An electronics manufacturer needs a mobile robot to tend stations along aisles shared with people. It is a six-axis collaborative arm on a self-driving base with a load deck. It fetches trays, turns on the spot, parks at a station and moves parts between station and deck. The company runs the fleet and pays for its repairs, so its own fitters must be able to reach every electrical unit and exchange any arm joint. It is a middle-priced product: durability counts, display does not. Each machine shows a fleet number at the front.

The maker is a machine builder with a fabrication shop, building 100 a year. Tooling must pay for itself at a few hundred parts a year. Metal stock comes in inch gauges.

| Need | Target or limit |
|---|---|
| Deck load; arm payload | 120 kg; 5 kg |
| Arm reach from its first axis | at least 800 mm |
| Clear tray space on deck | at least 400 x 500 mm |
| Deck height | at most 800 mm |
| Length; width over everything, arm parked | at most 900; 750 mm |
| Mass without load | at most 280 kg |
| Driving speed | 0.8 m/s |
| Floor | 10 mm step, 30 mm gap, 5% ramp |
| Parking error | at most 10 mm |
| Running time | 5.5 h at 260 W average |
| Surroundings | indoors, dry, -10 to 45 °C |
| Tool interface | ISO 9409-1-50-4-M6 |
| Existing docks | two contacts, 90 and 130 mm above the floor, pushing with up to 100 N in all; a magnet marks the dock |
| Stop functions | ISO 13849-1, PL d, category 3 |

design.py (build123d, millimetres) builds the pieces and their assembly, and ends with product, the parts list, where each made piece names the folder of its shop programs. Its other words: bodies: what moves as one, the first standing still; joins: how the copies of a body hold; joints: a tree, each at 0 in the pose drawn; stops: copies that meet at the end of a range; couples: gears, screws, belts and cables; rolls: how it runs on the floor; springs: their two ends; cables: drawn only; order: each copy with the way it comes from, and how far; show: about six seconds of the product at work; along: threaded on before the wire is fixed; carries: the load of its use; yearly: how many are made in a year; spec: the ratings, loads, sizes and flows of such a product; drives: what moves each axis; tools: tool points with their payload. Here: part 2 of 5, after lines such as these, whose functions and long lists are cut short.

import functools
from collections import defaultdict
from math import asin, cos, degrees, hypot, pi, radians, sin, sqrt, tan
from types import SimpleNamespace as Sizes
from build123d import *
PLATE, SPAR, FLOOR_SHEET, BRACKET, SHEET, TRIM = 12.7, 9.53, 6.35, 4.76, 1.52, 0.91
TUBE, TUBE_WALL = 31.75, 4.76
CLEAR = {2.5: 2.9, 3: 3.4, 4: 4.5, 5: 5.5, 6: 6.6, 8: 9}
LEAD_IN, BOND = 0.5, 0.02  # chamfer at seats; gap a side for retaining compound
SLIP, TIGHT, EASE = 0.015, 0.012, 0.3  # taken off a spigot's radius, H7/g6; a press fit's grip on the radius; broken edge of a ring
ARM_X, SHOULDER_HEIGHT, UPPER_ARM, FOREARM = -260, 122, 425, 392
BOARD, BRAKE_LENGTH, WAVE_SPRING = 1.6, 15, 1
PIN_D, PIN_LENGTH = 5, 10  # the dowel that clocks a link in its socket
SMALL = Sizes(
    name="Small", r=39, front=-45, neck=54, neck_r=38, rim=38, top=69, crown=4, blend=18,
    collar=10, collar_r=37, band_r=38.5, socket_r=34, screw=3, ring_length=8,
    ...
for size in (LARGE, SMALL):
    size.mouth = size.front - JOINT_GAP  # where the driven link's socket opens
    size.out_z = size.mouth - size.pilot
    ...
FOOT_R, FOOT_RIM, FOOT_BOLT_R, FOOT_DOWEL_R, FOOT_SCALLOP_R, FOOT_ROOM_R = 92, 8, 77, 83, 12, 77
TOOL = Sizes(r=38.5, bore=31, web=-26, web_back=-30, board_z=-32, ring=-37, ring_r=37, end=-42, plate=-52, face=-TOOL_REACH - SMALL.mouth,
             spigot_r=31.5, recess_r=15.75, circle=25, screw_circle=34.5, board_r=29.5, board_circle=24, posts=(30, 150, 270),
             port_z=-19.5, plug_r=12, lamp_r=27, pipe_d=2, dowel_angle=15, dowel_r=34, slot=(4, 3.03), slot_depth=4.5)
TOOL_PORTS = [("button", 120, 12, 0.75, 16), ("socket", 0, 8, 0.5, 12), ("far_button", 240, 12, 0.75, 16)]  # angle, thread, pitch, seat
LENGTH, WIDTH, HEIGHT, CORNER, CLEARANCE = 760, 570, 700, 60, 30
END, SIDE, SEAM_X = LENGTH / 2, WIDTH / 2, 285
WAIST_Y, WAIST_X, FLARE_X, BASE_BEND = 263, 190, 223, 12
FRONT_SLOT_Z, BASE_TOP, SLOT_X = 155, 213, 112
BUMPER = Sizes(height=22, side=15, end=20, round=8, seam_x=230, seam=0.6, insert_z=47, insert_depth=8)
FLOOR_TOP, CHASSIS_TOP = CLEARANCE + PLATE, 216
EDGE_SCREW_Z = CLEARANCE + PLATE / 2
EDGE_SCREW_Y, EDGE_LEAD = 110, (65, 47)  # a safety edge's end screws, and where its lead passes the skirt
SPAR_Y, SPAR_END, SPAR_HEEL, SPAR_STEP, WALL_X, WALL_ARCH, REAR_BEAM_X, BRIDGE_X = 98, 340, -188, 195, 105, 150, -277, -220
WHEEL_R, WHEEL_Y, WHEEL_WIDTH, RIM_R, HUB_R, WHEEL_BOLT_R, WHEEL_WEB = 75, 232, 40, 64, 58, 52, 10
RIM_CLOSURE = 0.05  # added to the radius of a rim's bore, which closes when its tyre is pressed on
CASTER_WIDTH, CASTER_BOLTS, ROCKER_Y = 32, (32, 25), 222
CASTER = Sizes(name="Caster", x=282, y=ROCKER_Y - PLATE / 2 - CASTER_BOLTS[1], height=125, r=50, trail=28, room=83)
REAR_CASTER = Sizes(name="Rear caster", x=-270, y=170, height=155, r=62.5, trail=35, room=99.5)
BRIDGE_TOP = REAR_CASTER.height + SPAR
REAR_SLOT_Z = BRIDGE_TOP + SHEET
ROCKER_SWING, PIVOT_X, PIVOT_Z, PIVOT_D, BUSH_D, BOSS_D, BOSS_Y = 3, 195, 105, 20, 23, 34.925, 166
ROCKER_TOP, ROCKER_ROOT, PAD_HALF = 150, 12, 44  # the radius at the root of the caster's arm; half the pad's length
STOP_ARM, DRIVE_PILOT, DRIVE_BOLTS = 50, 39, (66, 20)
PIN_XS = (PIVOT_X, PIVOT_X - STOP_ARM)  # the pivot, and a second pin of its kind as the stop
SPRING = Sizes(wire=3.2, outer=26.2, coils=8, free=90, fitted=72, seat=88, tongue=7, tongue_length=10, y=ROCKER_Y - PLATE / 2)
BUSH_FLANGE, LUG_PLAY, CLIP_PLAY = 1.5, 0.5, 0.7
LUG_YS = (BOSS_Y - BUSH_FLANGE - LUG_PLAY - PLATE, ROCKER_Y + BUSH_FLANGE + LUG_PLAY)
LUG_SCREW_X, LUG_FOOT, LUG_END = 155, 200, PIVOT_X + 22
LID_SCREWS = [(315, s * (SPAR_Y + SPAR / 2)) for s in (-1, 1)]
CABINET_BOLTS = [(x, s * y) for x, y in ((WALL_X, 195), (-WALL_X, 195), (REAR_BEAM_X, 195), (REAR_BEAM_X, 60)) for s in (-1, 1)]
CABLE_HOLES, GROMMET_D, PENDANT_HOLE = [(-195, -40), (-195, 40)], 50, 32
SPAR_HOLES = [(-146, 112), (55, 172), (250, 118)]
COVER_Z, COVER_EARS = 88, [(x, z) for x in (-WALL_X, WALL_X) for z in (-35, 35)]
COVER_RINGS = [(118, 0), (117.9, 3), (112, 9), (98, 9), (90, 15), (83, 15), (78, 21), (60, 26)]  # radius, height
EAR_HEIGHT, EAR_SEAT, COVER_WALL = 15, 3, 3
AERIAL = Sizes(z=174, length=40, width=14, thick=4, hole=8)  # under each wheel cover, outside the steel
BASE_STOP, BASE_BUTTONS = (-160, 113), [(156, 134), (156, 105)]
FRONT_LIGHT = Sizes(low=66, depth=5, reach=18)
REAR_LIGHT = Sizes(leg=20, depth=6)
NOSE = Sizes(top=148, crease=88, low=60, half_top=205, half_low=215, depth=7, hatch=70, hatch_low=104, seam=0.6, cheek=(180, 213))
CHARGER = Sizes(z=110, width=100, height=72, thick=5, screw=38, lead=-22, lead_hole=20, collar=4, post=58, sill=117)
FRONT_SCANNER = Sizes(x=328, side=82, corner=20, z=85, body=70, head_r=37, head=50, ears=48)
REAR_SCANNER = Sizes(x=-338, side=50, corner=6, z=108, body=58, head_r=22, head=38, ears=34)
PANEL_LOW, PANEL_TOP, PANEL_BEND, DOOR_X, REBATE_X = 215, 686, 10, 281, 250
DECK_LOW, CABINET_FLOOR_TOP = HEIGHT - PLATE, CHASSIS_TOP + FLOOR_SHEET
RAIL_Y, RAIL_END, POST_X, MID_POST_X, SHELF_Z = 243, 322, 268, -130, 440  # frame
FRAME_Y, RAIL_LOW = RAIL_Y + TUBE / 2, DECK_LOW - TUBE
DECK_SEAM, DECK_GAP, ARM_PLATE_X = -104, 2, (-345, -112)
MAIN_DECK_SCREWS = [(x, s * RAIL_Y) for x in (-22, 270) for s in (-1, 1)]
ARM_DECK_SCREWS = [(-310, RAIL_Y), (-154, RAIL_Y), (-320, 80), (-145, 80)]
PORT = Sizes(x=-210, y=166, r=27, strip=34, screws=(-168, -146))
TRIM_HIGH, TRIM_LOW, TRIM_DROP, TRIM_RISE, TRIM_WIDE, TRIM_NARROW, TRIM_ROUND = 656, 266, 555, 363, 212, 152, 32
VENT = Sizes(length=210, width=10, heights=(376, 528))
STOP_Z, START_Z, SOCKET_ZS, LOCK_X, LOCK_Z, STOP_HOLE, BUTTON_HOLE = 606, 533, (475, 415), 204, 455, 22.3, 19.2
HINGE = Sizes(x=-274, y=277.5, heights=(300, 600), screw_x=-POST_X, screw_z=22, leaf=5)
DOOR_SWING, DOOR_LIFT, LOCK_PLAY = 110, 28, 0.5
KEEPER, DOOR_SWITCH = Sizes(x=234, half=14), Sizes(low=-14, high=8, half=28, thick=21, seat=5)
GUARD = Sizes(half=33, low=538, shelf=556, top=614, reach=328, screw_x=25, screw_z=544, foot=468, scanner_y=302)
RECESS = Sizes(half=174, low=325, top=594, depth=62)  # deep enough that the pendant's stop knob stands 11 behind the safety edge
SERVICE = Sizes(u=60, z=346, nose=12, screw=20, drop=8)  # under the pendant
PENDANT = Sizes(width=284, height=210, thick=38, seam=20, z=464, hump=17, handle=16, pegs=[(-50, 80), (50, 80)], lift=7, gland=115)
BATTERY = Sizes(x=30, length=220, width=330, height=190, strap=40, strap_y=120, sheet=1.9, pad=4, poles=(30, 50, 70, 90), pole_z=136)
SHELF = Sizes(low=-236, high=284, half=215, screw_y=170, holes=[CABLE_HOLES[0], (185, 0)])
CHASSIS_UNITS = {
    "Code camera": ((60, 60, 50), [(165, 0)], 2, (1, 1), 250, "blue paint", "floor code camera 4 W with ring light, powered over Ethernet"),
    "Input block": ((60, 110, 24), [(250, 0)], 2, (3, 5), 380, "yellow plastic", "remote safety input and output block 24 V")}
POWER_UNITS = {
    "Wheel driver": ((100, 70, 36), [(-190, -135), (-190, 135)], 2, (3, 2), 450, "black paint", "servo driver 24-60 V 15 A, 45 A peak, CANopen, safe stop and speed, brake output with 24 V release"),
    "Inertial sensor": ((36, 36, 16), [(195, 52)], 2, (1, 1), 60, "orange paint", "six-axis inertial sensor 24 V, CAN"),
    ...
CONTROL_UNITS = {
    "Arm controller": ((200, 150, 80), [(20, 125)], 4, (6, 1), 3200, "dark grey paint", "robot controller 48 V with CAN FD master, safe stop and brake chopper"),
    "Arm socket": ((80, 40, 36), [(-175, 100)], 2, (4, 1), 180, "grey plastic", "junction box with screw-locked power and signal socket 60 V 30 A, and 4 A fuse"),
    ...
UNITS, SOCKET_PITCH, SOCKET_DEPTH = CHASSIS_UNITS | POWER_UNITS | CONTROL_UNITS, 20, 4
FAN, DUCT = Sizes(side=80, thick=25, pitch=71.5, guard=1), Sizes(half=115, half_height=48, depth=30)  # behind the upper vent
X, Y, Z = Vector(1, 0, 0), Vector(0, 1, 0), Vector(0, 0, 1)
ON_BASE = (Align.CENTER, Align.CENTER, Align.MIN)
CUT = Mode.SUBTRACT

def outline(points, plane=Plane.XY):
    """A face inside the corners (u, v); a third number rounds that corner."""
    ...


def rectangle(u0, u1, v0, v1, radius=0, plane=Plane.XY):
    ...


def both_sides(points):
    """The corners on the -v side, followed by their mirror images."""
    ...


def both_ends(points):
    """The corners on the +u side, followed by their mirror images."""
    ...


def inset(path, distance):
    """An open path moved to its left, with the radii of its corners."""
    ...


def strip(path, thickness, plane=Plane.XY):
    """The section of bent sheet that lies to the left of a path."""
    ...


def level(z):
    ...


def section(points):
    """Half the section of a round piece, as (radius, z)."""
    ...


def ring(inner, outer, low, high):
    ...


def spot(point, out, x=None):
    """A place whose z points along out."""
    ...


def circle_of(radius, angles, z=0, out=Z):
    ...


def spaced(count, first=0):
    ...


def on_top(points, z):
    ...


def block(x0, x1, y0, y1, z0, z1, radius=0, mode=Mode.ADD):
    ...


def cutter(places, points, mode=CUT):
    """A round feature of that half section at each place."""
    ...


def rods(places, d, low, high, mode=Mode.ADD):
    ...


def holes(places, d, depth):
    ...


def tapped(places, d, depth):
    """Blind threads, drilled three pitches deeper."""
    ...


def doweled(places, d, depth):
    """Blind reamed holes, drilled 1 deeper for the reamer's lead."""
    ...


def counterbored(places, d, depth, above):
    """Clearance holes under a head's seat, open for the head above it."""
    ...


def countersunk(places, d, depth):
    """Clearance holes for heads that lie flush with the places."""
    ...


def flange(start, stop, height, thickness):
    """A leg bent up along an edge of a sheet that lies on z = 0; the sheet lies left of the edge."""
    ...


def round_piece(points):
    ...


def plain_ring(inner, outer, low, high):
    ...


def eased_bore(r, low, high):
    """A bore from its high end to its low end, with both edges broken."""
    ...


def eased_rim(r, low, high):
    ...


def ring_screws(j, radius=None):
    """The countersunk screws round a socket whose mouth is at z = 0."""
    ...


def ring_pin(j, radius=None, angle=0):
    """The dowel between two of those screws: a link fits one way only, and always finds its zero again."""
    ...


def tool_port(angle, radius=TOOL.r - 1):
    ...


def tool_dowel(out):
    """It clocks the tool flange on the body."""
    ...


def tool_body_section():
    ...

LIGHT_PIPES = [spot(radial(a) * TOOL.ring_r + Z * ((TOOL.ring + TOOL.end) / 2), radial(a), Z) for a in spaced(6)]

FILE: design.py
def make_light_pipe():
    """Its slanted end turns a lamp's light outward into the ring."""
    r, turn = TOOL.pipe_d / 2, TOOL.lamp_r - TOOL.ring_r
    with BuildPart() as pipe:
        rods([Pos()], TOOL.pipe_d - 2 * BOND, turn - r, -0.1)
        split(bisect_by=Plane((0, 0, turn), z_dir=(1, 0, 1)))
    return pipe.part


def make_tool_body():
    t = TOOL
    with BuildPart() as body:
        revolve(section(tool_body_section()), Axis.Z)
        countersunk(ring_screws(SMALL), SMALL.screw, 4)
        holes([ring_pin(SMALL)], PIN_D, 4)
        doweled([tool_dowel(-Z)], 3, 4)
        tapped(circle_of(t.screw_circle, spaced(6, 30), t.end, -Z), 2.5, 6.5)
        holes(circle_of(t.board_circle, t.posts, t.web_back, -Z), 3, t.web - t.web_back)
        holes(LIGHT_PIPES, t.pipe_d, 7)
        for _, angle, thread, _, seat in TOOL_PORTS:
            holes([tool_port(angle)], thread, 8)
            rods([tool_port(angle)], seat, 0, 2, CUT)
    return body.part


def light_ring_section():
    low, high = TOOL.end, TOOL.ring - 0.1
    return [*eased_bore(TOOL.ring_r, low, high), (TOOL.r, low), (TOOL.r, high)]


def make_light_ring():
    return round_piece(light_ring_section())


def tool_flange_section():
    t = TOOL
    return [(0, t.end + 1.3), (t.bore - SLIP - 0.4, t.end + 1.3), (t.bore - SLIP, t.end + 0.9), (t.bore - SLIP, t.end), (t.r, t.end), (t.r, t.plate + 0.8), (t.r - 0.8, t.plate),
            (t.spigot_r, t.plate), (t.spigot_r, t.face + LEAD_IN), (t.spigot_r - LEAD_IN, t.face), (t.recess_r + LEAD_IN, t.face), (t.recess_r, t.face + LEAD_IN),
            (t.recess_r, t.face + 6), (8, t.face + 6), (0, t.face + 6 + 8 / tan(radians(70)))]


TOOL_THREADS = circle_of(TOOL.circle, spaced(4, 45), TOOL.face, -Z)
TOOL_PIN = circle_of(TOOL.circle, [180], TOOL.face, -Z)
TOOL_SCREWS = circle_of(TOOL.screw_circle, spaced(6, 30), TOOL.plate + 3, -Z)


def dowel_slot():
    """Radial, so that the spigot alone centres the flange."""
    return Rot(0, 0, TOOL.dowel_angle) * Pos(TOOL.dowel_r, 0, TOOL.end) * SlotOverall(*TOOL.slot)


def make_tool_flange():
    slot = dowel_slot()
    with BuildPart() as disc:
        revolve(section(tool_flange_section()), Axis.Z)
        tapped(TOOL_THREADS, 6, 9)
        doweled(TOOL_PIN, 6, 7)
        extrude(slot, -TOOL.slot_depth, mode=CUT)
        counterbored(TOOL_SCREWS, 2.5, 7, 3)
    return disc.part


def make_tool_board():
    with BuildPart() as board:
        revolve(ring(0, TOOL.board_r, 0, BOARD), Axis.Z)
        holes(circle_of(TOOL.board_circle, TOOL.posts, BOARD), 3.2, BOARD)
    return board.part


def make_board_spacer():
    return plain_ring(1.6, 3, TOOL.board_z, TOOL.web_back)


def make_teach_button():
    return round_piece([(0, -12), (6, -12), (6, 0), (7.5, 0), (7.5, 1.5), (6, 2.2), (0, 2.2)])


def make_tool_socket():
    """M8, eight poles, to IEC 61076-2-104."""
    return round_piece([(0, -10), (4, -10), (4, 0), (5.5, 0), (5.5, 3), (4.5, 3), (4.5, 10), (3, 10), (3, 5), (0, 5)])


# ---------------------------------------------------------------- chassis, all of it
def end_path(start_x, radius):
    """The skin round the +x end, from the near side to the far side."""
    return both_sides([(start_x, -SIDE), (END - CORNER, -SIDE, radius), (END, CORNER - SIDE, radius)])


def waist_path():
    """The skin along the near side of the base."""
    half = [(WAIST_X, -WAIST_Y, BASE_BEND), (FLARE_X, -SIDE, BASE_BEND + SHEET), (SEAM_X - 1, -SIDE)]
    return [(-p[0], *p[1:]) for p in reversed(half)] + half


def base_path(radius=BASE_BEND + SHEET):
    """The skin round the +x half of the base, from waist to waist."""
    return both_sides([(WAIST_X - 30, -WAIST_Y), *waist_path()[3:5], (END - CORNER, -SIDE, radius), (END, CORNER - SIDE, radius)])


def corner_face(end, side, z, out=0):
    """The middle of a corner face."""
    way = Vector(end, side).normalized()
    return spot(Vector(end * (END - CORNER / 2), side * (SIDE - CORNER / 2), z) + way * out, way, Z.cross(way))


def bumper_screws(out=0):
    """The screws that hold a safety edge and the covers under it to the floor plate's rim, at the +x end."""
    slope = Vector(FLARE_X - WAIST_X, WAIST_Y - SIDE).normalized()
    middle, normal = Vector((WAIST_X + FLARE_X) / 2, -(WAIST_Y + SIDE) / 2, EDGE_SCREW_Z), slope.cross(Z)
    near = [(middle + slope * d, normal) for d in (-7, 7)] + [(Vector(END, -EDGE_SCREW_Y, EDGE_SCREW_Z), X)]
    return [spot(Vector(p.X, s * p.Y, p.Z) + Vector(n.X, s * n.Y) * out, Vector(n.X, s * n.Y)) for p, n in near for s in (1, -1)]


def bumper_inserts(out=0):
    """Where a safety edge's carrier is screwed to its skirt from inside, round both corners of the +x end."""
    z = BUMPER.insert_z
    corners = [corner_face(1, s, z) * Pos(u, 0) for s in (-1, 1) for u in (-25, 25)]
    return [p * spot((0, 0, out), -Z) for p in corners + [spot((SEAM_X + 12, s * SIDE, z), Y * s) for s in (-1, 1)]]


def unit_screws(size, count):
    return [(s * (size[0] / 2 + 6), y) for s in (-1, 1) for y in ((-size[1] / 2 + 10, size[1] / 2 - 10) if count == 4 else (0,))]


def unit_holes(units):
    return [(x + u, y + v) for size, places, count, *_ in units.values() for x, y in places for u, v in unit_screws(size, count)]


def caster_bolts(x, y):
    return [(x + a * CASTER_BOLTS[0], y + b * CASTER_BOLTS[1]) for a in (-1, 1) for b in (-1, 1)]


HALF_TURN = Rot(0, 0, 180)
STAND_SCREWS = [(FRONT_SCANNER.x + u, v) for u in (-22, 22) for v in (-80, 80)]


def make_floor_plate():
    rim = inset(base_path(), SHEET)[1:-1]
    bay = [(34, -25, 8), (34, -150), (84, -150, 8), (84, SHEET - WAIST_Y)]
    half = bay + rim + [(p[0], -p[1], *p[2:]) for p in reversed(bay)]
    with BuildPart() as floor:
        extrude(outline(half + [(-p[0], -p[1], *p[2:]) for p in half]), PLATE)
        for c in (CASTER, REAR_CASTER):
            holes(on_top([(c.x, -c.y), (c.x, c.y)], PLATE), 2 * c.room, PLATE)
        holes(on_top(CHASSIS_UNITS["Code camera"][1], PLATE), 40, PLATE)
        holes(on_top(unit_holes(CHASSIS_UNITS) + STAND_SCREWS, PLATE), 4, PLATE)
        tapped([Pos(0, 0, -CLEARANCE) * turn * p for turn in (Pos(), HALF_TURN) for p in bumper_screws(-SHEET)], 4, 11)
    return floor.part


def make_spar():
    """A lengthwise web, drawn in x and z; its rear end reaches over the caster and takes the bridge in a step on its underside."""
    shelf, gap, beam = FRONT_SLOT_Z - SHEET, PLATE / 2 + 0.1, REAR_BEAM_X + PLATE / 2
    notches = [p for x in (WALL_X, -WALL_X) for p in ((x + gap, CHASSIS_TOP), (x + gap, WALL_ARCH), (x - gap, WALL_ARCH), (x - gap, CHASSIS_TOP))]
    with BuildPart() as spar:
        extrude(outline([(SPAR_HEEL, FLOOR_TOP), (-40, FLOOR_TOP), (-40, 120, 20), (40, 120, 20), (40, FLOOR_TOP), (SPAR_END, FLOOR_TOP), (SPAR_END, shelf),
                         (SPAR_STEP, shelf), (SPAR_STEP, CHASSIS_TOP), *notches, (beam, CHASSIS_TOP), (beam, BRIDGE_TOP), (BRIDGE_X, BRIDGE_TOP),
                         (BRIDGE_X, REAR_CASTER.height), (SPAR_HEEL, 112, 20)]), SPAR)
        holes(on_top(SPAR_HOLES, SPAR), GROMMET_D, SPAR)
        tapped([spot((LID_SCREWS[0][0], shelf, SPAR / 2), Y)], 4, 8)
    return spar.part


def make_cross_wall():
    """An arch across the base, drawn in y and z; the wheel covers are screwed to its legs."""
    half = WAIST_Y - SHEET
    with BuildPart() as wall:
        extrude(outline(both_ends([(half - 18, WALL_ARCH, 6), (half - 18, FLOOR_TOP), (half, FLOOR_TOP), (half, CHASSIS_TOP)])), PLATE)
        for y in (-SPRING.y, SPRING.y):
            for side in (-1, 1):
                block(y + side * SPRING.tongue, y + side * (SPRING.outer / 2 + 2), WALL_ARCH, SPRING.seat + SPRING.fitted, 0, PLATE, mode=CUT)
        tapped([spot((y, CHASSIS_TOP, PLATE / 2), Y) for x, y in CABINET_BOLTS if x == WALL_X], 6, 12)
        tapped([spot((s * half, COVER_Z + z, PLATE / 2), X * s) for s in (-1, 1) for x, z in COVER_EARS if x > 0], 4, 10)
    return wall.part


def make_rear_beam():
    with BuildPart() as beam:
        block(SHEET + 1 - SIDE, SIDE - SHEET - 1, BRIDGE_TOP, CHASSIS_TOP - 2, 0, PLATE)
        block(-FRAME_Y, FRAME_Y, CHASSIS_TOP - 2, CHASSIS_TOP, 0, PLATE)
        tapped([spot((y, CHASSIS_TOP, PLATE / 2), Y) for x, y in CABINET_BOLTS if x == REAR_BEAM_X], 6, 12)
    return beam.part


def scanner_screws(s):
    return [(s.x, -s.ears), (s.x, s.ears)]


def make_caster_bridge():
    """It carries both rear casters and the rear cover's lid; the rear scanner stands in its fork."""
    c, end, fork = REAR_CASTER, SHEET - END, REAR_SCANNER.ears + 10
    with BuildPart() as bridge:
        extrude(outline(both_sides([(BRIDGE_X, -c.y - 50), (c.x - 58, -c.y - 50, 10), (c.x - 58, -110, 20), (end, -70), (end, -fork), (REAR_SCANNER.x + 31, -fork, 5)])), SPAR)
        holes(on_top(caster_bolts(c.x, c.y) + caster_bolts(c.x, -c.y), SPAR), 6, SPAR)
        holes(on_top([(-x, y) for x, y in LID_SCREWS], SPAR), 4, SPAR)
    return bridge.part


CHARGER_POST_X = SHEET - END + PLATE / 2


def make_charger_post():
    """It backs the charging plate against the dock's push and ties the floor plate to the bridge; drawn in y and z.
    The rear scanner lifts over the sill between its horns and slides out, with only the rear cover off."""
    c, fork = CHARGER, REAR_SCANNER.ears + 10
    with BuildPart() as post:
        extrude(outline(both_ends([(c.post, FLOOR_TOP), (c.post, REAR_CASTER.height), (fork, REAR_CASTER.height), (fork, c.sill, 2)])), PLATE)
        holes([Pos(0, c.z + c.lead, PLATE)], c.lead_hole, PLATE)
        holes(on_top([(-c.screw, c.z), (c.screw, c.z)], PLATE), 4, PLATE)
    return post.part


def make_scanner_shelf():
    s = REAR_SCANNER
    with BuildPart() as shelf:
        block(CHARGER_POST_X + PLATE / 2, s.x + 16, -s.ears - 10, s.ears + 10, 0, SPAR)
        holes(on_top(scanner_screws(s), SPAR), 4, SPAR)
    return shelf.part


def make_pivot_lug():
    """Two of these carry a rocker's pin and its stop, and the floor of the scanner slot; the foot stands back from the swivelling caster."""
    top = FRONT_SLOT_Z - SHEET
    with BuildPart() as lug:
        extrude(outline([(SLOT_X + 1, FLOOR_TOP), (LUG_FOOT, FLOOR_TOP), (LUG_FOOT, 70, 20), (LUG_END, 94, 10), (LUG_END, top), (SLOT_X + 1, top)]), PLATE)
        holes([Pos(x, PIVOT_Z, PLATE) for x in PIN_XS], PIVOT_D, PLATE)
        holes([spot((LUG_END, PIVOT_Z, PLATE / 2), X)], 5, LUG_END - PIVOT_X)  # a set screw keeps the pin from turning
        tapped([spot((LUG_SCREW_X, top, PLATE / 2), Y)], 4, 8)
    return lug.part


def drive_bolts():
    return [(a * DRIVE_BOLTS[0], b * DRIVE_BOLTS[1]) for a in (-1, 1) for b in (-1, 1)]


def make_rocker():
    """It shares the load between a drive wheel and a front caster, and its tail takes a spring; drawn in x and z.
    The arm runs over the caster at full depth and takes its two outer screws."""
    reach, throat, s = CASTER.x + PAD_HALF, CASTER.x - PAD_HALF - ROCKER_ROOT, SPRING
    tongue = [(-WALL_X + s.tongue, s.seat), (-WALL_X + s.tongue, s.seat + s.tongue_length, 3), (-WALL_X - s.tongue, s.seat + s.tongue_length, 3), (-WALL_X - s.tongue, s.seat)]
    with BuildPart() as rocker:
        extrude(outline([(-78, CLEARANCE, 10), (78, CLEARANCE, 6), (78, 51, 6), (198, 62, 20), (throat, 96, 20), (throat, CASTER.height, ROCKER_ROOT), (reach, CASTER.height),
                         (reach, ROCKER_TOP - 6, 3), (CASTER.x - PAD_HALF, ROCKER_TOP, 20), (165, ROCKER_TOP, 20), (115, 133, 20), (-78, 124, 14), (-78, s.seat, 6), *tongue,
                         (-WALL_X - 16, s.seat), (-WALL_X - 16, 68, 6), (-78, 60, 6)]), PLATE)
        holes([Pos(0, WHEEL_R, PLATE)], 2 * DRIVE_PILOT + 0.4, PLATE)
        holes([Pos(PIVOT_X, PIVOT_Z, PLATE)], BOSS_D + 0.3, PLATE)
        holes([Pos(PIN_XS[1], PIVOT_Z, PLATE)], round(PIVOT_D + 2 * STOP_ARM * sin(radians(ROCKER_SWING)), 1), PLATE)
        holes(on_top([(u, WHEEL_R + v) for u, v in drive_bolts()], PLATE), 6, PLATE)
        tapped([spot((CASTER.x + side * CASTER_BOLTS[0], CASTER.height, PLATE / 2), -Y) for side in (-1, 1)], 6, 10)
    return rocker.part


def make_rocker_spring():
    return plain_ring(SPRING.outer / 2 - SPRING.wire, SPRING.outer / 2, 0, SPRING.fitted)


def boss_section(bore=BUSH_D / 2):
    """Its bore is reamed after welding."""
    length, mouth = ROCKER_Y - BOSS_Y, BUSH_D / 2 + LEAD_IN
    return [(mouth, 0), (BOSS_D / 2, 0), (BOSS_D / 2, length), (mouth, length), (bore, length - mouth + bore), (bore, mouth - bore)]


def make_rocker_boss():
    return round_piece(boss_section())


def make_caster_pad():
    """It stands against the arm's inner face, flush with its underside: a fillet weld of 5 above and at both ends, and a bevel weld below, ground flat."""
    edge = CASTER_BOLTS[1] - PLATE / 2
    with BuildPart() as pad:
        extrude(outline(both_ends([(PAD_HALF, -36, 6), (PAD_HALF, edge)])), SPAR)
        holes(on_top([p for p in caster_bolts(0, 0) if p[1] < 0], SPAR), 6, SPAR)
    return pad.part


PIN_GRIP = LUG_YS[1] + PLATE - LUG_YS[0]
CLIP_R, CLIP_WIDTH = 9.5, 1.3  # to DIN 471
PIN_GROOVES = (0, -PIN_GRIP - CLIP_PLAY)  # the undercut at the head, and the circlip's groove


def pin_section():
    r, tip = PIVOT_D / 2 - 0.02, PIN_GROOVES[1] - 5
    return [(0, 3), (r + 2.5, 3), (r + 2.5, 0), (r, 0), (r, tip + 1), (r - 1, tip), (0, tip)]


def make_pivot_pin():
    with BuildPart() as pin:
        revolve(section(pin_section()), Axis.Z)
        for z in PIN_GROOVES:
            revolve(ring(CLIP_R, PIVOT_D, z - CLIP_WIDTH, z), Axis.Z, mode=CUT)
    return pin.part


def make_pivot_bush():
    """A wrapped bush to ISO 3547: its bore is drawn as it is once pressed into an H7 seat, 0.04 over the pin at least."""
    bore, r = PIVOT_D / 2 + 0.01, BUSH_D / 2 + 0.025
    return round_piece([(bore, BUSH_FLANGE), (15, BUSH_FLANGE), (15, 0), (r, 0), (r, -20), (bore, -20)])


def rim_section():
    """Along the wheel's axis, outward from its inner face."""
    web, bore = WHEEL_WIDTH - WHEEL_WEB, HUB_R + RIM_CLOSURE
    return [(bore + LEAD_IN, 0), (RIM_R, 0), (RIM_R, WHEEL_WIDTH - 1), (RIM_R - 1, WHEEL_WIDTH), (20, WHEEL_WIDTH), (20, web), (bore, web), (bore, LEAD_IN)]


WHEEL_BOLTS = circle_of(WHEEL_BOLT_R, spaced(6, 30), WHEEL_WIDTH - 6.3)


def make_wheel_rim():
    with BuildPart() as rim:
        revolve(section(rim_section()), Axis.Z)
        counterbored(WHEEL_BOLTS, 6, WHEEL_WEB, 7)
    return rim.part


def make_tyre():
    """Its steel band is 0.2 smaller than the rim; band and tread are one solid"""
    bore = RIM_R - 0.1
    return round_piece([(bore, 0), (WHEEL_R, 0, 3), (WHEEL_R, WHEEL_WIDTH, 3), (bore, WHEEL_WIDTH)])


DRIVE_FLANGE, DRIVE_LENGTH = 8, 182
DRIVE_PLUGS = [spot((0, 37, -142), Y), spot((0, 37, -167), Y)]  # motor with brake, and encoder


def make_wheel_drive():
    """Servo motor with brake and encoder, and planetary gear; z = 0 is the face that seats on the rocker."""
    with BuildPart() as drive:
        block(-76, 76, -42, 42, 0, DRIVE_FLANGE, 10)
        rods([Pos()], 2 * DRIVE_PILOT, -56, 0)
        block(-30, 30, -30, 30, -DRIVE_LENGTH + 26, -56, 10)
        rods([Pos()], 56, -DRIVE_LENGTH, -DRIVE_LENGTH + 26)
        rods(DRIVE_PLUGS, 14, -12, 0)
        cutter([Pos()], [(0, DRIVE_FLANGE), (35, DRIVE_FLANGE), (35, 18), (38, 21), (35, 24), (35, 30), (0, 30)], Mode.ADD)
        countersunk(on_top(drive_bolts(), DRIVE_FLANGE), 6, DRIVE_FLANGE)
    return drive.part


def make_wheel_hub():
    """The gear's output, on its own pair of bearings."""
    face = WHEEL_Y - ROCKER_Y + WHEEL_WIDTH - WHEEL_WEB
    with BuildPart() as hub:
        revolve(section([(35.05, 10), *eased_rim(HUB_R - SLIP, 10, face), (0, face), (0, 30.5), (35.05, 30.5), (35.05, 24), (38.05, 21), (35.05, 18)]), Axis.Z)
        holes(circle_of(WHEEL_BOLT_R, spaced(6, 30), face), 6, 12)
    return hub.part


def make_caster_plate():
    with BuildPart() as plate:
        block(-41, 41, -33, 33, -4, 0, 6)
        cutter([Pos()], [(0, -4), (14, -4), (14, -8), (17, -10.5), (14, -13), (14, -15), (0, -15)], Mode.ADD)
        holes(on_top(caster_bolts(0, 0), 0), CLEAR[6], 4)
    return plate.part


def caster_axle(c):
    return spot((-c.trail, 0, c.r - c.height), Y, X)


def make_caster_fork(c):
    axle, half = c.r - c.height, CASTER_WIDTH / 2
    cheek = [(20, -17), (-20, -17), (-c.trail - 14, axle - 11, 10), (-c.trail + 10, axle - 11, 10)]
    with BuildPart() as fork:
        revolve(section([(14.05, -4.5), (28, -4.5), (28, -19), (0, -19), (0, -15.5), (14.05, -15.5), (14.05, -13), (17.05, -10.5), (14.05, -8)]), Axis.Z)
        for y in (half + 3.3, -half - 0.3):
            extrude(outline(cheek, Plane.XZ.offset(-y)), 3)
        rods([caster_axle(c)], 10, -half - 3.3, half + 3.3)
    return fork.part


def make_caster_wheel(c):
    half = CASTER_WIDTH / 2
    return round_piece([(5.04, -half), (c.r, -half, 4), (c.r, half, 4), (5.04, half)])


def make_scanner_stand():
    """A hat section under the front scanner."""
    top = FRONT_SCANNER.z - FLOOR_TOP
    path = [(-94, 0), (-60, 0, 2 * BRACKET), (-60, top - BRACKET, BRACKET), (60, top - BRACKET, BRACKET), (60, 0, 2 * BRACKET), (94, 0)]
    with BuildPart() as stand:
        extrude(strip(path, BRACKET, Plane.YZ), 34, both=True)
        holes(on_top([(x - FRONT_SCANNER.x, y) for x, y in STAND_SCREWS], BRACKET), CLEAR[4], BRACKET)
        holes(on_top([(0, y) for _, y in scanner_screws(FRONT_SCANNER)], top), 4, BRACKET)
    return stand.part


def scanner_plugs(s, way):
    """Supply with the safety outputs, and Ethernet, on the side toward the middle of the base."""
    return [spot((way * (s.side / 2 + 3), y, 25), X * way) for y in (-10, 10)]


def make_scanner(s):
    """A rounded rim runs round the foot of its window."""
    half, rim = s.side / 2, 2.6
    with BuildPart() as scanner:
        block(-half, half, -half, half, 0, s.body + rim, s.corner)
        block(rim - half, half - rim, rim - half, half - rim, s.body, s.body + rim, s.corner - rim, CUT)
        fillet(scanner.edges().group_by(Axis.Z)[-1], 1.2)
        rods(scanner_plugs(s, -1 if s.x > 0 else 1), 12, -4, 0)
        block(-12, 12, -s.ears - 7, s.ears + 7, 0, 4, 4)
        holes(on_top([(0, -s.ears), (0, s.ears)], 4), CLEAR[4], 4)
    return scanner.part


def make_scanner_window(s):
    return round_piece([(0, 0), (s.head_r, 0), (s.head_r, s.head, 3), (0, s.head)])


# ---------------------------------------------------------------- base covers
def make_side_cover(side):
    """The near cover (side -1) has two buttons across the wheel from the stop button."""
    wall = Plane.XZ.offset(WAIST_Y)
    through = lambda points: [spot((x, -WAIST_Y, z), -Y) for x, z in points]
    with BuildPart() as cover:
        extrude(strip(waist_path(), SHEET, level(CLEARANCE)), BASE_TOP - CLEARANCE)
        block(SLOT_X, END, -END, 0, FRONT_SLOT_Z - SHEET, HEIGHT, mode=CUT)
        extrude(outline([(-86, 0), (86, 0), (86, 110, 20), (44, 164, 20), (-44, 164, 20), (-86, 110, 20)], wall), 5, both=True, mode=CUT)  # wheel arch
        holes(through([(x, COVER_Z + z) for x, z in COVER_EARS]), CLEAR[4], SHEET)
        holes(through([BASE_STOP]), STOP_HOLE, SHEET)
        holes(through([(0, AERIAL.z)]), AERIAL.hole, SHEET)
        holes([p for p in [*bumper_screws()[:4], *(HALF_TURN * q for q in bumper_screws()[:4])] if p.position.Y < 0], CLEAR[4], SHEET)
        if side < 0:
            holes(through(BASE_BUTTONS), BUTTON_HOLE, SHEET)
        else:
            mirror(about=Plane.XZ, mode=Mode.REPLACE)
    return cover.part


def make_near_side_cover():
    return make_side_cover(-1)


def make_far_side_cover():
    return make_side_cover(1)


def make_aerial():
    a = AERIAL
    with BuildPart() as aerial:
        block(-a.length / 2, a.length / 2, -a.width / 2, a.width / 2, 0, a.thick, 3)
        rods([Pos()], a.hole - 1, -a.thick, 0)
    return aerial.part


def skirt(top):
    extrude(strip(end_path(SEAM_X + 1, BASE_BEND + SHEET), SHEET, level(CLEARANCE)), top - SHEET - CLEARANCE)
    holes(bumper_screws()[4:] + bumper_inserts(-SHEET), CLEAR[4], SHEET)
    holes([spot((END, *EDGE_LEAD), X)], 6, SHEET)


def light_slots(depth, low, room):
    for side in (-1, 1):
        extrude(rectangle(-SPAR / 2 - room, SPAR / 2 + room, 0, HEIGHT, 0, Plane(corner_face(1, side, low, 1))), -depth - 1, mode=CUT)


def make_front_skirt():
    n = NOSE
    with BuildPart() as cover:
        skirt(FRONT_SLOT_Z)
        light_slots(SHEET, FRONT_LIGHT.low, 0.3)
        extrude(outline(both_ends([(n.half_low - 12, n.low, 5), (n.half_low - 6, n.crease), (n.half_top, n.top, 5)]), Plane.YZ.offset(END)), -SHEET, mode=CUT)
    return cover.part


def make_nose_panel():
    """The recessed face behind the front skirt's window."""
    n, face = NOSE, END - SHEET
    path = [(face, n.low - 9.5), (face, n.low - 1, 2 * SHEET), (face - n.depth, n.crease, SHEET), (face - n.depth, FRONT_SLOT_Z - SHEET)]
    with BuildPart() as panel:
        extrude(strip(path, SHEET, Plane.XZ), n.half_low, both=True)
    return panel.part


CHEEK_WAY = Vector(NOSE.depth, NOSE.cheek[1] - NOSE.cheek[0]).normalized()


def make_nose_cheek():
    """The slanted end of the nose's recess, drawn along its slant and up."""
    n = NOSE
    rise = n.depth - TRIM * CHEEK_WAY.Y - 0.05
    length, low = rise / CHEEK_WAY.X, n.crease - (n.crease - n.low + 1) * rise / n.depth
    with BuildPart() as cheek:
        extrude(outline([(0, n.crease + 0.3), (length, low + 0.3), (length, n.top + 3), (0, n.top + 3)]), TRIM)
    return cheek.part


def make_hatch():
    with BuildPart() as hatch:
        block(-NOSE.hatch, NOSE.hatch, NOSE.hatch_low, NOSE.top - 0.5, 0, FLOOR_SHEET, 2)
    return hatch.part


def end_top(scanner):
    """The lid of an end cover, open round its scanner."""
    half = scanner.side / 2 + 2
    extrude(outline(end_path(SEAM_X + 1, BASE_BEND + SHEET)), SHEET)
    block(SEAM_X - 10, abs(scanner.x) + half, -half, half, 0, SHEET, 8, CUT)
    holes(on_top(LID_SCREWS, SHEET), CLEAR[4], SHEET)


def make_front_top():
    """The lid on one side of the hatch."""
    with BuildPart() as top:
        end_top(FRONT_SCANNER)
        light_slots(FRONT_LIGHT.reach, -1, 0.5)
        split(bisect_by=Plane.XZ.offset(NOSE.hatch + NOSE.seam), keep=Keep.TOP)
    return top.part


def make_hatch_top():
    with BuildPart() as top:
        end_top(FRONT_SCANNER)
        block(0, END, -NOSE.hatch, NOSE.hatch, 0, SHEET, mode=Mode.INTERSECT)
    return top.part


def make_rear_top():
    with BuildPart() as top:
        end_top(REAR_SCANNER)
    return top.part


def rear_light_path():
    return [(END - CORNER - REAR_LIGHT.leg, -SIDE), *end_path(SEAM_X, BASE_BEND + SHEET)[1:3], (END, CORNER + REAR_LIGHT.leg - SIDE)]


def charger_screws(out=0):
    return [spot((END + out, y, CHARGER.z), X) for y in (-CHARGER.screw, CHARGER.screw)]


def make_rear_skirt():
    """Drawn at the +x end, like the front one."""
    with BuildPart() as cover:
        skirt(REAR_SLOT_Z)
        x, y = END - CORNER - REAR_LIGHT.leg - 0.1, SIDE - CORNER - REAR_LIGHT.leg - 0.1
        for y0, y1 in ((y, END), (-END, -y)):
            block(x, END + 1, y0, y1, REAR_SLOT_Z - SHEET - PLATE, HEIGHT, mode=CUT)
        holes(charger_screws(), CLEAR[4], SHEET)
        holes([spot((END, 0, CHARGER.z + CHARGER.lead), X)], CHARGER.lead_hole, SHEET)  # charging leads
    return cover.part


def make_slot_floor():
    half = [(SLOT_X, -WAIST_Y), *waist_path()[3:]]
    bay = [(SPAR_STEP + 0.5, -SPAR_Y - SPAR - 0.5), (SLOT_X, -SPAR_Y - SPAR - 0.5)]
    with BuildPart() as floor:
        extrude(outline(both_sides(bay + half)), SHEET)
        holes(on_top([(LUG_SCREW_X, s * (y + PLATE / 2)) for s in (-1, 1) for y in LUG_YS], SHEET), CLEAR[4], SHEET)
    return floor.part


def make_front_light():
    """An L of opal acrylic, drawn inward and down from the top of its corner."""
    f, drop = FRONT_LIGHT, FRONT_SLOT_Z - FRONT_LIGHT.low
    with BuildPart() as light:
        extrude(outline([(0.5, -drop), (0.5, 0.5, 3), (0.1 - f.reach, 0.5), (0.1 - f.reach, -f.depth), (-f.depth, -f.depth), (-f.depth, -drop)]), SPAR)
    return light.part


def make_rear_light():
    with BuildPart() as light:
        extrude(strip(rear_light_path(), REAR_LIGHT.depth), PLATE)
    return light.part


def make_led_strip():
    with BuildPart() as led:
        block(-30, 30, -4, 4, -2.5, 0)
    return led.part


COVER_FOOT = Plane((0, CLEARANCE + 1 - COVER_Z, 0), z_dir=(0, -1, 0.07))  # drafted


def wheel_cover_body(wall=0):
    """A stepped dome with four ears, cut off level with the underside of the base."""
    ear = both_sides([(70, -48), (113, -56), (124, -27), (99, -5)])
    rings = [p[:2] for p in inset([(COVER_RINGS[0][0] + 0.2, -6), *COVER_RINGS[1:], (0, COVER_RINGS[-1][1])], wall)]
    with BuildPart() as body:
        extrude(outline(inset([ear[-1], *ear, ear[0]], wall)[1:-1]), EAR_HEIGHT - wall, taper=2)
        mirror(about=Plane.YZ)
        revolve(section([(0, rings[0][1]), *rings]), Axis.Z)
        split(bisect_by=Plane.XY, keep=Keep.TOP)
        split(bisect_by=COVER_FOOT, keep=Keep.BOTTOM)
    return body.part


def make_wheel_cover():
    with BuildPart() as cover:
        add(wheel_cover_body())
        add(wheel_cover_body(COVER_WALL), mode=CUT)
        cutter(on_top(COVER_EARS, 0), [(0, 0), (6, 0), (6.3, EAR_HEIGHT - 1), (0, EAR_HEIGHT - 1)], Mode.ADD)  # screw cups
        cutter(on_top(COVER_EARS, 0), [(0, 0), (CLEAR[4] / 2, 0), (CLEAR[4] / 2, EAR_SEAT), (3.7, EAR_SEAT), (3.9, EAR_HEIGHT), (0, EAR_HEIGHT)])
    return cover.part


def bumper(path):
    """The rubber's section along the skin."""
    b, path = BUMPER, [path[0][:2], *path[1:-1], path[-1][:2]]
    outer = [(x + (b.end - b.side) * (x > END), y, r + 12 * (x > SEAM_X)) for x, y, r in inset(path, -b.side)]
    extrude(outline(path + outer[::-1], level(CLEARANCE)), b.height)


def outer_edges(piece):
    skin = outline(base_path())
    return piece.edges().filter_by(lambda e: abs(e.tangent_at().Z) < 0.5 and skin.distance_to(Vector(e.center().X, e.center().Y)) > BUMPER.side - 1)


def make_safety_edge():
    """Bought made to shape: a switching cushion moulded onto a bent steel carrier with threaded inserts; both are one solid"""
    with BuildPart() as edge:
        bumper(end_path(BUMPER.seam_x + BUMPER.seam, BASE_BEND + SHEET))
        fillet(outer_edges(edge), BUMPER.round)
        counterbored(bumper_screws(5)[4:], 4, 6, BUMPER.end)
        holes(bumper_inserts(), 4, BUMPER.insert_depth)
    return edge.part


def make_edge_cap(side):
    """The rounded end of a safety edge, on the flare of a side cover; its two screws hold that cover's foot as well."""
    b, (waist, flare) = BUMPER, waist_path()[3:5]
    with BuildPart() as cap:
        bumper([waist, flare, (b.seam_x, -SIDE)])
        fillet(outer_edges(cap), b.round)
        tip = cap.faces().filter_by(GeomType.PLANE).sort_by(Axis.X)[0]
        fillet(tip.edges().sort_by(SortBy.LENGTH)[:-1], b.round - 2)
        extrude(outline(base_path(), level(CLEARANCE)), b.height, mode=CUT)
        counterbored(bumper_screws(5)[:4:2], 4, 6, b.end)
        if side > 0:
            mirror(about=Plane.XZ, mode=Mode.REPLACE)
    return cap.part

def make_charging_plate():
    c = CHARGER
    with BuildPart() as plate:
        block(-c.width / 2, c.width / 2, -c.height / 2, c.height / 2, 0, c.thick, 3)
        for low in (-32, 8):
            block(-46, 46, low, low + 24, c.thick - 2, c.thick, 1, CUT)
        rods([Pos(0, c.lead)], c.lead_hole - 0.6, -c.collar, 0)  # keeps the leads off the skirt
        countersunk(on_top([(-c.screw, 0), (c.screw, 0)], c.thick), 4, c.thick)
    return plate.part


def make_charging_contact():
    with BuildPart() as contact:
        block(-46, 46, -12, 12, 0, 2.4, 1)
    return contact.part


# ---------------------------------------------------------------- cabinet frame, all of it
def square_tube(length):
    extrude(rectangle(-TUBE / 2, TUBE / 2, -TUBE / 2, TUBE / 2, 3), length)
    inner = TUBE / 2 - TUBE_WALL
    extrude(rectangle(-inner, inner, -inner, inner), length, mode=CUT)


POST_LENGTH, CROSS_LENGTH = RAIL_LOW - CABINET_FLOOR_TOP, 2 * RAIL_Y - TUBE
HINGE_SCREW_ZS = [z + s * HINGE.screw_z for z in HINGE.heights for s in (-1, 1)]
PANEL_SCREW_ZS = [*HINGE_SCREW_ZS, LOCK_Z]


def tube_holes(stations, d, depth=TUBE_WALL + 1):
    holes([spot((0, TUBE / 2, z), Y) for z in stations], d, depth)


def make_post():
    with BuildPart() as post:
        square_tube(POST_LENGTH)
    return post.part


def make_corner_post():
    """End panels, hinges and door switches are screwed to its outer wall, from outside."""
    with BuildPart() as post:
        square_tube(POST_LENGTH)
        tube_holes([z - CABINET_FLOOR_TOP for z in PANEL_SCREW_ZS], 4)
    return post.part


def make_long_rail():
    with BuildPart() as rail:
        square_tube(2 * RAIL_END)
        tube_holes([RAIL_END + x for x, y in MAIN_DECK_SCREWS + ARM_DECK_SCREWS if y == RAIL_Y], 4)
    return rail.part


def make_cross_rail():
    with BuildPart() as rail:
        square_tube(CROSS_LENGTH)
    return rail.part


def make_shelf_rail():
    with BuildPart() as rail:
        square_tube(CROSS_LENGTH)
        tube_holes([CROSS_LENGTH / 2 + s * SHELF.screw_y for s in (-1, 1)], 4)
    return rail.part


BATTERY_SEAT = Pos(BATTERY.x, 0, CABINET_FLOOR_TOP)
STRAP_TOP = SHEET + BATTERY.height + 0.7 * BATTERY.pad
STRAP_SCREWS = [(s * (BATTERY.length / 2 + 22), 0) for s in (-1, 1)]
STRAP_SEATS = [BATTERY_SEAT * Pos(0, s * BATTERY.strap_y) for s in (-1, 1)]
TRAY_LIP = 16
PAN_X = TRIM + SHEET + RECESS.depth - END
GLAND_HEIGHT = SHEET + PENDANT.handle + 16  # of the pendant's cable, over the back of its pan


def make_cabinet_floor():
    with BuildPart() as floor:
        extrude(outline(both_ends(both_sides([(END - 40, -FRAME_Y + 0.5), (END - 4, -FRAME_Y + 36.5)]))), FLOOR_SHEET)
        holes(on_top(CABINET_BOLTS, FLOOR_SHEET), CLEAR[6], FLOOR_SHEET)
        holes(on_top(CABLE_HOLES, FLOOR_SHEET), GROMMET_D, FLOOR_SHEET)
        holes(on_top(unit_holes(POWER_UNITS), FLOOR_SHEET), 4, FLOOR_SHEET)
        holes([Pos(0, 0, -CHASSIS_TOP) * seat * Pos(p) for seat in STRAP_SEATS for p in STRAP_SCREWS], 6, FLOOR_SHEET)
    return floor.part


def make_arm_plate():
    with BuildPart() as plate:
        block(*ARM_PLATE_X, -CROSS_LENGTH / 2, CROSS_LENGTH / 2, 0, PLATE)
        holes([Pos(ARM_X, 0, PLATE)], GROMMET_D, PLATE)
        holes([Pos(PORT.x, PORT.y, PLATE)], 2 * PORT.r, PLATE)
        holes(on_top([(x, s * y) for x, y in ARM_DECK_SCREWS if y < RAIL_Y for s in (-1, 1)] + [(x, PORT.y) for x in PORT.screws], PLATE), 4, PLATE)
    return plate.part


def make_arm_pad():
    with BuildPart() as pad:
        revolve(ring(40, FOOT_R, 0, PLATE), Axis.Z)
        holes(circle_of(FOOT_BOLT_R, spaced(4, 45), PLATE), 8, PLATE)
        holes(circle_of(FOOT_DOWEL_R, (90, 270), PLATE), 6, PLATE)
    return pad.part


SHELF_SCREWS = [(x, s * SHELF.screw_y) for x in (MID_POST_X, POST_X) for s in (-1, 1)]


def make_shelf():
    s = SHELF
    with BuildPart() as shelf:
        block(s.low, s.high, -s.half, s.half, 0, FLOOR_SHEET, 8)
        holes(on_top(SHELF_SCREWS, FLOOR_SHEET), CLEAR[4], FLOOR_SHEET)
        holes(on_top(unit_holes(CONTROL_UNITS), FLOOR_SHEET), 4, FLOOR_SHEET)
        holes(on_top(s.holes, FLOOR_SHEET), GROMMET_D, FLOOR_SHEET)
    return shelf.part


def tray(u, v, height, thickness):
    """A sheet with a leg bent up on each side; u and v reach to the legs' inner faces."""
    u, v = u - thickness, v - thickness
    block(-u, u, -v, v, 0, thickness)
    for (a, b), (c, d) in (((-1, -1), (1, -1)), ((1, -1), (1, 1)), ((1, 1), (-1, 1)), ((-1, 1), (-1, -1))):
        flange((a * u, b * v), (c * u, d * v), height, thickness)


def make_battery_tray():
    with BuildPart() as pan:
        tray(BATTERY.length / 2 + 2, BATTERY.width / 2 + 2, TRAY_LIP, SHEET)
    return pan.part


def make_battery_strap():
    half, top, thick = BATTERY.length / 2 + 8, STRAP_TOP, BATTERY.sheet
    path = [(-half - 22, 0), (-half, 0, 2 * thick), (-half, top, thick), (half, top, thick), (half, 0, 2 * thick), (half + 22, 0)]
    with BuildPart() as strap:
        extrude(strip(path, thick, Plane.XZ), BATTERY.strap / 2, both=True)
        holes(on_top(STRAP_SCREWS, thick), CLEAR[6], thick)
    return strap.part


def make_battery_pad():
    """Foam under the strap, which squeezes it."""
    with BuildPart() as pad:
        block(-BATTERY.length / 2 + 10, BATTERY.length / 2 - 10, -BATTERY.strap / 2, BATTERY.strap / 2, -BATTERY.pad, 0)
    return pad.part


def make_battery():
    b = BATTERY
    with BuildPart() as pack:
        block(-b.length / 2, b.length / 2, -b.width / 2, b.width / 2, 0, b.height, 6)
        block(b.poles[0] - 10, b.poles[-1] + 10, -b.width / 2 - 14, -b.width / 2, b.pole_z - 12, b.pole_z + 12, 3)  # keyed socket toward the door: plus, minus, CAN, on and off
        block(-60, 60, -b.width / 2 - 24, -b.width / 2, 100, 112, 5)  # handle
        block(-48, 48, -b.width / 2 - 14, -b.width / 2, 100, 112, 0, CUT)
    return pack.part


def unit_sockets(name):
    size, _, _, (along, across), *_ = UNITS[name]
    return [((a - (along - 1) / 2) * SOCKET_PITCH, (b - (across - 1) / 2) * SOCKET_PITCH, size[2] - SOCKET_DEPTH) for b in range(across) for a in range(along)]


def make_unit(name):
    """A bought box on two screw flanges, with keyed sockets on top; the larger ones have fins."""
    (length, width, height), _, count, (_, rows), *_ = UNITS[name]
    with BuildPart() as unit:
        block(-length / 2, length / 2, -width / 2, width / 2, 0, height, 2)
        block(-length / 2 - 12, length / 2 + 12, -width / 2, width / 2, 0, 2, 2)
        holes(on_top(unit_screws((length, width), count), 2), CLEAR[4], 2)
        with Locations(*unit_sockets(name)):
            Box(14, 11, SOCKET_DEPTH, align=ON_BASE, mode=CUT)
        if length > 100 and rows == 1:
            with Locations(*[(0, s * y, height) for s in (-1, 1) for y in range(16, width // 2 - 4, 12)]):
                Box(length, 6, 12, mode=CUT)
    return unit.part


FAN_SCREWS = [(a * FAN.pitch / 2, b * FAN.pitch / 2) for a in (-1, 1) for b in (-1, 1)]
DUCT_PLACE = spot((END - TRIM - SHEET - DUCT.depth, 0, VENT.heights[1]), X, Y)


def make_fan():
    """It blows along z, into the duct."""
    half = FAN.side / 2
    with BuildPart() as fan:
        block(-half, half, -half, half, -FAN.thick, 0, 3)
        revolve(ring(15, half - 2, -FAN.thick, 0), Axis.Z, mode=CUT)
        for angle in spaced(7):
            add(Solid.make_box(half - 14, 1.2, 18).moved(Pos(0, 0, -FAN.thick / 2) * Rot(0, 0, angle) * Rot(35, 0, 0) * Pos(13, -0.6, -9)))
        holes(on_top(FAN_SCREWS, 0), CLEAR[4], FAN.thick)
    return fan.part


def make_fan_guard():
    """Over the fan's inlet, with gaps of 4.5."""
    with BuildPart() as guard:
        rods([Pos()], 26, 0, FAN.guard)
        for r in (17.5, 24, 30.5, 37):
            revolve(ring(r, r + 2, 0, FAN.guard), Axis.Z)
        for angle in (45, 135):
            extrude(Rot(0, 0, angle) * rectangle(-FAN.pitch / sqrt(2), FAN.pitch / sqrt(2), -1.5, 1.5), FAN.guard)
        rods(on_top(FAN_SCREWS, 0), 8, 0, FAN.guard)
        holes(on_top(FAN_SCREWS, FAN.guard), CLEAR[4], FAN.guard)
    return guard.part


def make_fan_duct():
    """The fan can blow only out of the upper vent, so fresh air comes in at the lower one and rises past battery and shelf."""
    with BuildPart() as duct:
        tray(DUCT.half, DUCT.half_height, DUCT.depth, SHEET)
        holes([Pos(0, 0, SHEET)], FAN.side - 4, SHEET)
        holes(on_top(FAN_SCREWS, SHEET), 5.4, SHEET)
    return duct.part


def make_grommet(thickness, hole=GROMMET_D):
    r = hole / 2
    return round_piece([(r - 4, -2), (r + 1.5, -2), (r + 1.5, 0), (r, 0), (r, thickness), (r + 3, thickness), (r + 3, thickness + 2), (r - 4, thickness + 2)])


# ---------------------------------------------------------------- cabinet skin
SKIN_Y, REBATE_Y = SIDE - TRIM, FRAME_Y + SHEET


def end_panel(edge):
    """The end with its two corner faces; each side steps in to a rebate behind the door."""
    skin = inset(end_path(SEAM_X, PANEL_BEND + SHEET + TRIM), TRIM)
    path = both_sides([(edge, -REBATE_Y), (SEAM_X, -REBATE_Y, SHEET), (SEAM_X, -SKIN_Y, 2 * SHEET), *skin[1:3]])
    extrude(strip(path, SHEET, level(PANEL_LOW)), PANEL_TOP - PANEL_LOW)
    holes([spot((POST_X, s * REBATE_Y, z), Y * s) for s in (-1, 1) for z in PANEL_SCREW_ZS], CLEAR[4], SHEET)


def make_front_panel():
    with BuildPart() as panel:
        end_panel(KEEPER.x)
        for low, high in ((0, LOCK_Z - KEEPER.half), (LOCK_Z + KEEPER.half, HEIGHT)):  # the tongue that is left takes the lock's cam
            block(0, REBATE_X, -SIDE, SIDE, low, high, mode=CUT)
        holes([corner_face(1, -1, z, -TRIM) for z in (STOP_Z, *SOCKET_ZS)], STOP_HOLE, SHEET)
        holes([corner_face(1, -1, START_Z, -TRIM)], BUTTON_HOLE, SHEET)
        with BuildSketch(Plane.YZ.offset(END)):
            with Locations(*[(0, z) for z in VENT.heights]):
                SlotOverall(VENT.length, VENT.width)
        extrude(amount=-5, mode=CUT)
    return panel.part


def make_rear_panel():
    """Drawn at the +x end, like the front one."""
    with BuildPart() as panel:
        end_panel(REBATE_X)
        holes([corner_face(1, s, STOP_Z, -TRIM) for s in (-1, 1)], STOP_HOLE, SHEET)
        holes([corner_face(1, 1, LOCK_Z, -TRIM)], BUTTON_HOLE, SHEET)
        extrude(rectangle(-RECESS.half, RECESS.half, RECESS.low, RECESS.top, 24, Plane.YZ.offset(END)), -5, mode=CUT)
    return panel.part


def make_end_trim(low, high):
    with BuildPart() as trim:
        extrude(strip(end_path(SEAM_X + 2 * SHEET, PANEL_BEND + SHEET + TRIM), TRIM, level(low)), high - low)
    return trim.part


def make_upper_end_trim():
    return make_end_trim(TRIM_HIGH, PANEL_TOP)


def make_lower_end_trim():
    return make_end_trim(PANEL_LOW, TRIM_LOW)


DOOR_FLAT = DOOR_X - 2 * SHEET


def scanner_opening():
    block(-GUARD.half - 1, GUARD.half + 1, GUARD.shelf - 2 * BRACKET - 0.5, GUARD.top + 2, -1, 3, 2, CUT)


def make_door(side):
    """The far door is drawn in x and z, inside up; the near one is its mirror image."""
    low, high = PANEL_LOW + 2 * SHEET, PANEL_TOP - 2 * SHEET
    breaks = [low, *(z + d for z in HINGE.heights for d in (-9, 9)), high]
    with BuildPart() as door:
        block(-DOOR_FLAT, DOOR_FLAT, low, high, 0, SHEET)
        flange((DOOR_FLAT, low), (DOOR_FLAT, high), SKIN_Y - REBATE_Y, SHEET)
        flange((-DOOR_FLAT, low), (DOOR_FLAT, low), 16, SHEET)
        flange((DOOR_FLAT, high), (-DOOR_FLAT, high), 16, SHEET)
        for start, stop in zip(breaks[::2], breaks[1::2]):
            flange((-DOOR_FLAT, stop), (-DOOR_FLAT, start), 14, SHEET)
        scanner_opening()
        holes([Pos(LOCK_X, LOCK_Z, SHEET)], BUTTON_HOLE, SHEET)
        if side < 0:
            mirror(about=Plane.YZ, mode=Mode.REPLACE)
    return door.part


def make_near_door():
    return make_door(-1)


def make_far_door():
    return make_door(1)


def door_trim(edge, band, middle):
    extrude(outline(both_ends([(TRIM_NARROW, middle, TRIM_ROUND), (TRIM_WIDE, band, TRIM_ROUND), (DOOR_FLAT, band), (DOOR_FLAT, edge)])), TRIM)


def make_upper_door_trim():
    with BuildPart() as trim:
        door_trim(PANEL_TOP, TRIM_HIGH, TRIM_DROP)
        scanner_opening()
    return trim.part


def make_lower_door_trim():
    with BuildPart() as trim:
        door_trim(PANEL_LOW, TRIM_LOW, TRIM_RISE)
    return trim.part


HINGE_WEB = [(-2, 2), (2, -2), (17, 16), (11, 16)]


def hinge_knuckle(low, high):
    rods([Pos()], 9, low, high)


HINGE_FACE = HINGE.y - REBATE_Y


def hinge_screws(side=-1):
    return [spot((HINGE.screw_x - HINGE.x, -side * (HINGE_FACE - HINGE.leaf), s * HINGE.screw_z), Y * side) for s in (-1, 1)]


def make_hinge_leaf(side):
    """The frame's half of a concealed lift-off hinge: the pin along z, x toward the lock."""
    with BuildPart() as leaf:
        block(-1, 22, HINGE_FACE - HINGE.leaf, HINGE_FACE, -30, 30)
        extrude(outline(HINGE_WEB, level(-6)), 12)
        hinge_knuckle(-6, 6)
        rods([Pos()], 5, 6, 18)
        countersunk(hinge_screws(), 4, HINGE.leaf)
        if side > 0:
            mirror(about=Plane.XZ, mode=Mode.REPLACE)
    return leaf.part


def make_hinge_strap(side):
    """The door's half."""
    face, root = HINGE.y - SKIN_Y + SHEET, Vector(HINGE_WEB[0])
    web = Plane(root - Z * 5, x_dir=Vector(HINGE_WEB[-1]) - root, z_dir=Z)
    with BuildPart() as strap:
        extrude(Rot(0, 0, DOOR_SWING) * outline([(3, 0), (7.4, 0), (3.5, 3.8), (-1, 1.5)], web), 13.5)
        rods([Pos()], 9.4, -6, 6, CUT)
        block(7, 30, face, face + 3, -18, 18)
        block(0, 8, face, face + 3, 6, 18)
        hinge_knuckle(6, 18)
        rods([Pos()], 5.08, 6, 18, CUT)
        if side > 0:
            mirror(about=Plane.XZ, mode=Mode.REPLACE)
    return strap.part


def make_door_switch():
    """It senses the locked door's steel across a gap of 1.2 to 1.7, as the lock's play lets it lie."""
    d = DOOR_SWITCH
    with BuildPart() as switch:
        block(d.low, d.high, -d.half, d.half, 0, d.thick, 2)
        counterbored(on_top([(0, -HINGE.screw_z), (0, HINGE.screw_z)], d.seat), 4, d.seat, d.thick)
    return switch.part


def make_scanner_bracket():
    """A channel astride the lower edge of a door's opening; y runs outward from the centre line."""
    g, inner = GUARD, SKIN_Y - SHEET - BRACKET
    path = [(g.reach, g.low - 2), (g.reach, g.shelf, 2 * BRACKET), (inner, g.shelf, 2 * BRACKET), (inner, g.foot)]
    with BuildPart() as bracket:
        extrude(strip(path, BRACKET, Plane.YZ), g.half, both=True)
        holes([spot((s * g.screw_x, g.reach, g.screw_z), Y) for s in (-1, 1)], 4, BRACKET)
        holes([Pos(s * 20, g.scanner_y - 7, g.shelf) for s in (-1, 1)], CLEAR[3], BRACKET)
    return bracket.part


def make_scanner_guard():
    g = GUARD
    with BuildPart() as guard:
        extrude(outline(both_ends([(g.half, g.low, 2), (g.half, g.top - 2, g.half - 3)])), FLOOR_SHEET)
        countersunk(on_top([(s * g.screw_x, g.screw_z) for s in (-1, 1)], FLOOR_SHEET - 0.3), 4, FLOOR_SHEET)
    return guard.part


SIDE_SCANNER = 56


def make_side_scanner():
    """It lies on its side: z is its axis, out of the door, and z = 0 the face under its window."""
    half = SIDE_SCANNER / 2
    with BuildPart() as scanner:
        block(-half, half, -half, half, -46, 0, 4)
        holes([spot((s * 20, -half, -7), -Y) for s in (-1, 1)], 3, 7)
        holes(on_top([(a * 22, b * 22) for a in (-1, 1) for b in (-1, 1)], 0), 6, 1.5)
    return scanner.part


def make_side_scanner_window():
    return round_piece([(0, 0), (22, 0), (20, 22, 2), (0, 22)])


RECESS_Z = (RECESS.low + RECESS.top) / 2
PAN_PEGS = [(x, y + PENDANT.z - RECESS_Z) for x, y in PENDANT.pegs]
PAN_HOLE = spot((PENDANT.gland, RECESS.low - RECESS_Z - 1 - SHEET, GLAND_HEIGHT), Y)
SERVICE_PLACE = Pos(SERVICE.u, SERVICE.z - RECESS_Z)
SERVICE_SCREWS = on_top([(s * SERVICE.screw, -SERVICE.drop) for s in (-1, 1)], 0)
PENDANT_GLAND = spot((PENDANT.gland, -PENDANT.height / 2 - 18, 16), -Y)


def make_pendant_pan():
    r, half = RECESS, (RECESS.top - RECESS.low) / 2
    with BuildPart() as pan:
        tray(r.half + 1, half + 1, r.depth, SHEET)
        holes(on_top(PAN_PEGS, SHEET), 5.4, SHEET)
        holes([PAN_HOLE * Pos(0, 0, SHEET)], PENDANT_HOLE, SHEET)  # the pendant's plug passes
        holes([SERVICE_PLACE * Pos(0, 0, SHEET)], SERVICE.nose + 0.4, SHEET)
        holes([SERVICE_PLACE * p * Pos(0, 0, SHEET) for p in SERVICE_SCREWS], CLEAR[3], SHEET)
    return pan.part


def make_service_socket():
    s = SERVICE
    with BuildPart() as inlet:
        block(-s.screw - 6, s.screw + 6, -s.drop - 6, 10, -30, 0, 3)
        rods([Pos()], s.nose, 0, SHEET + 0.5)
        holes([Pos(0, 0, SHEET)], 8, 12)
        holes(SERVICE_SCREWS, 3, 8)
    return inlet.part
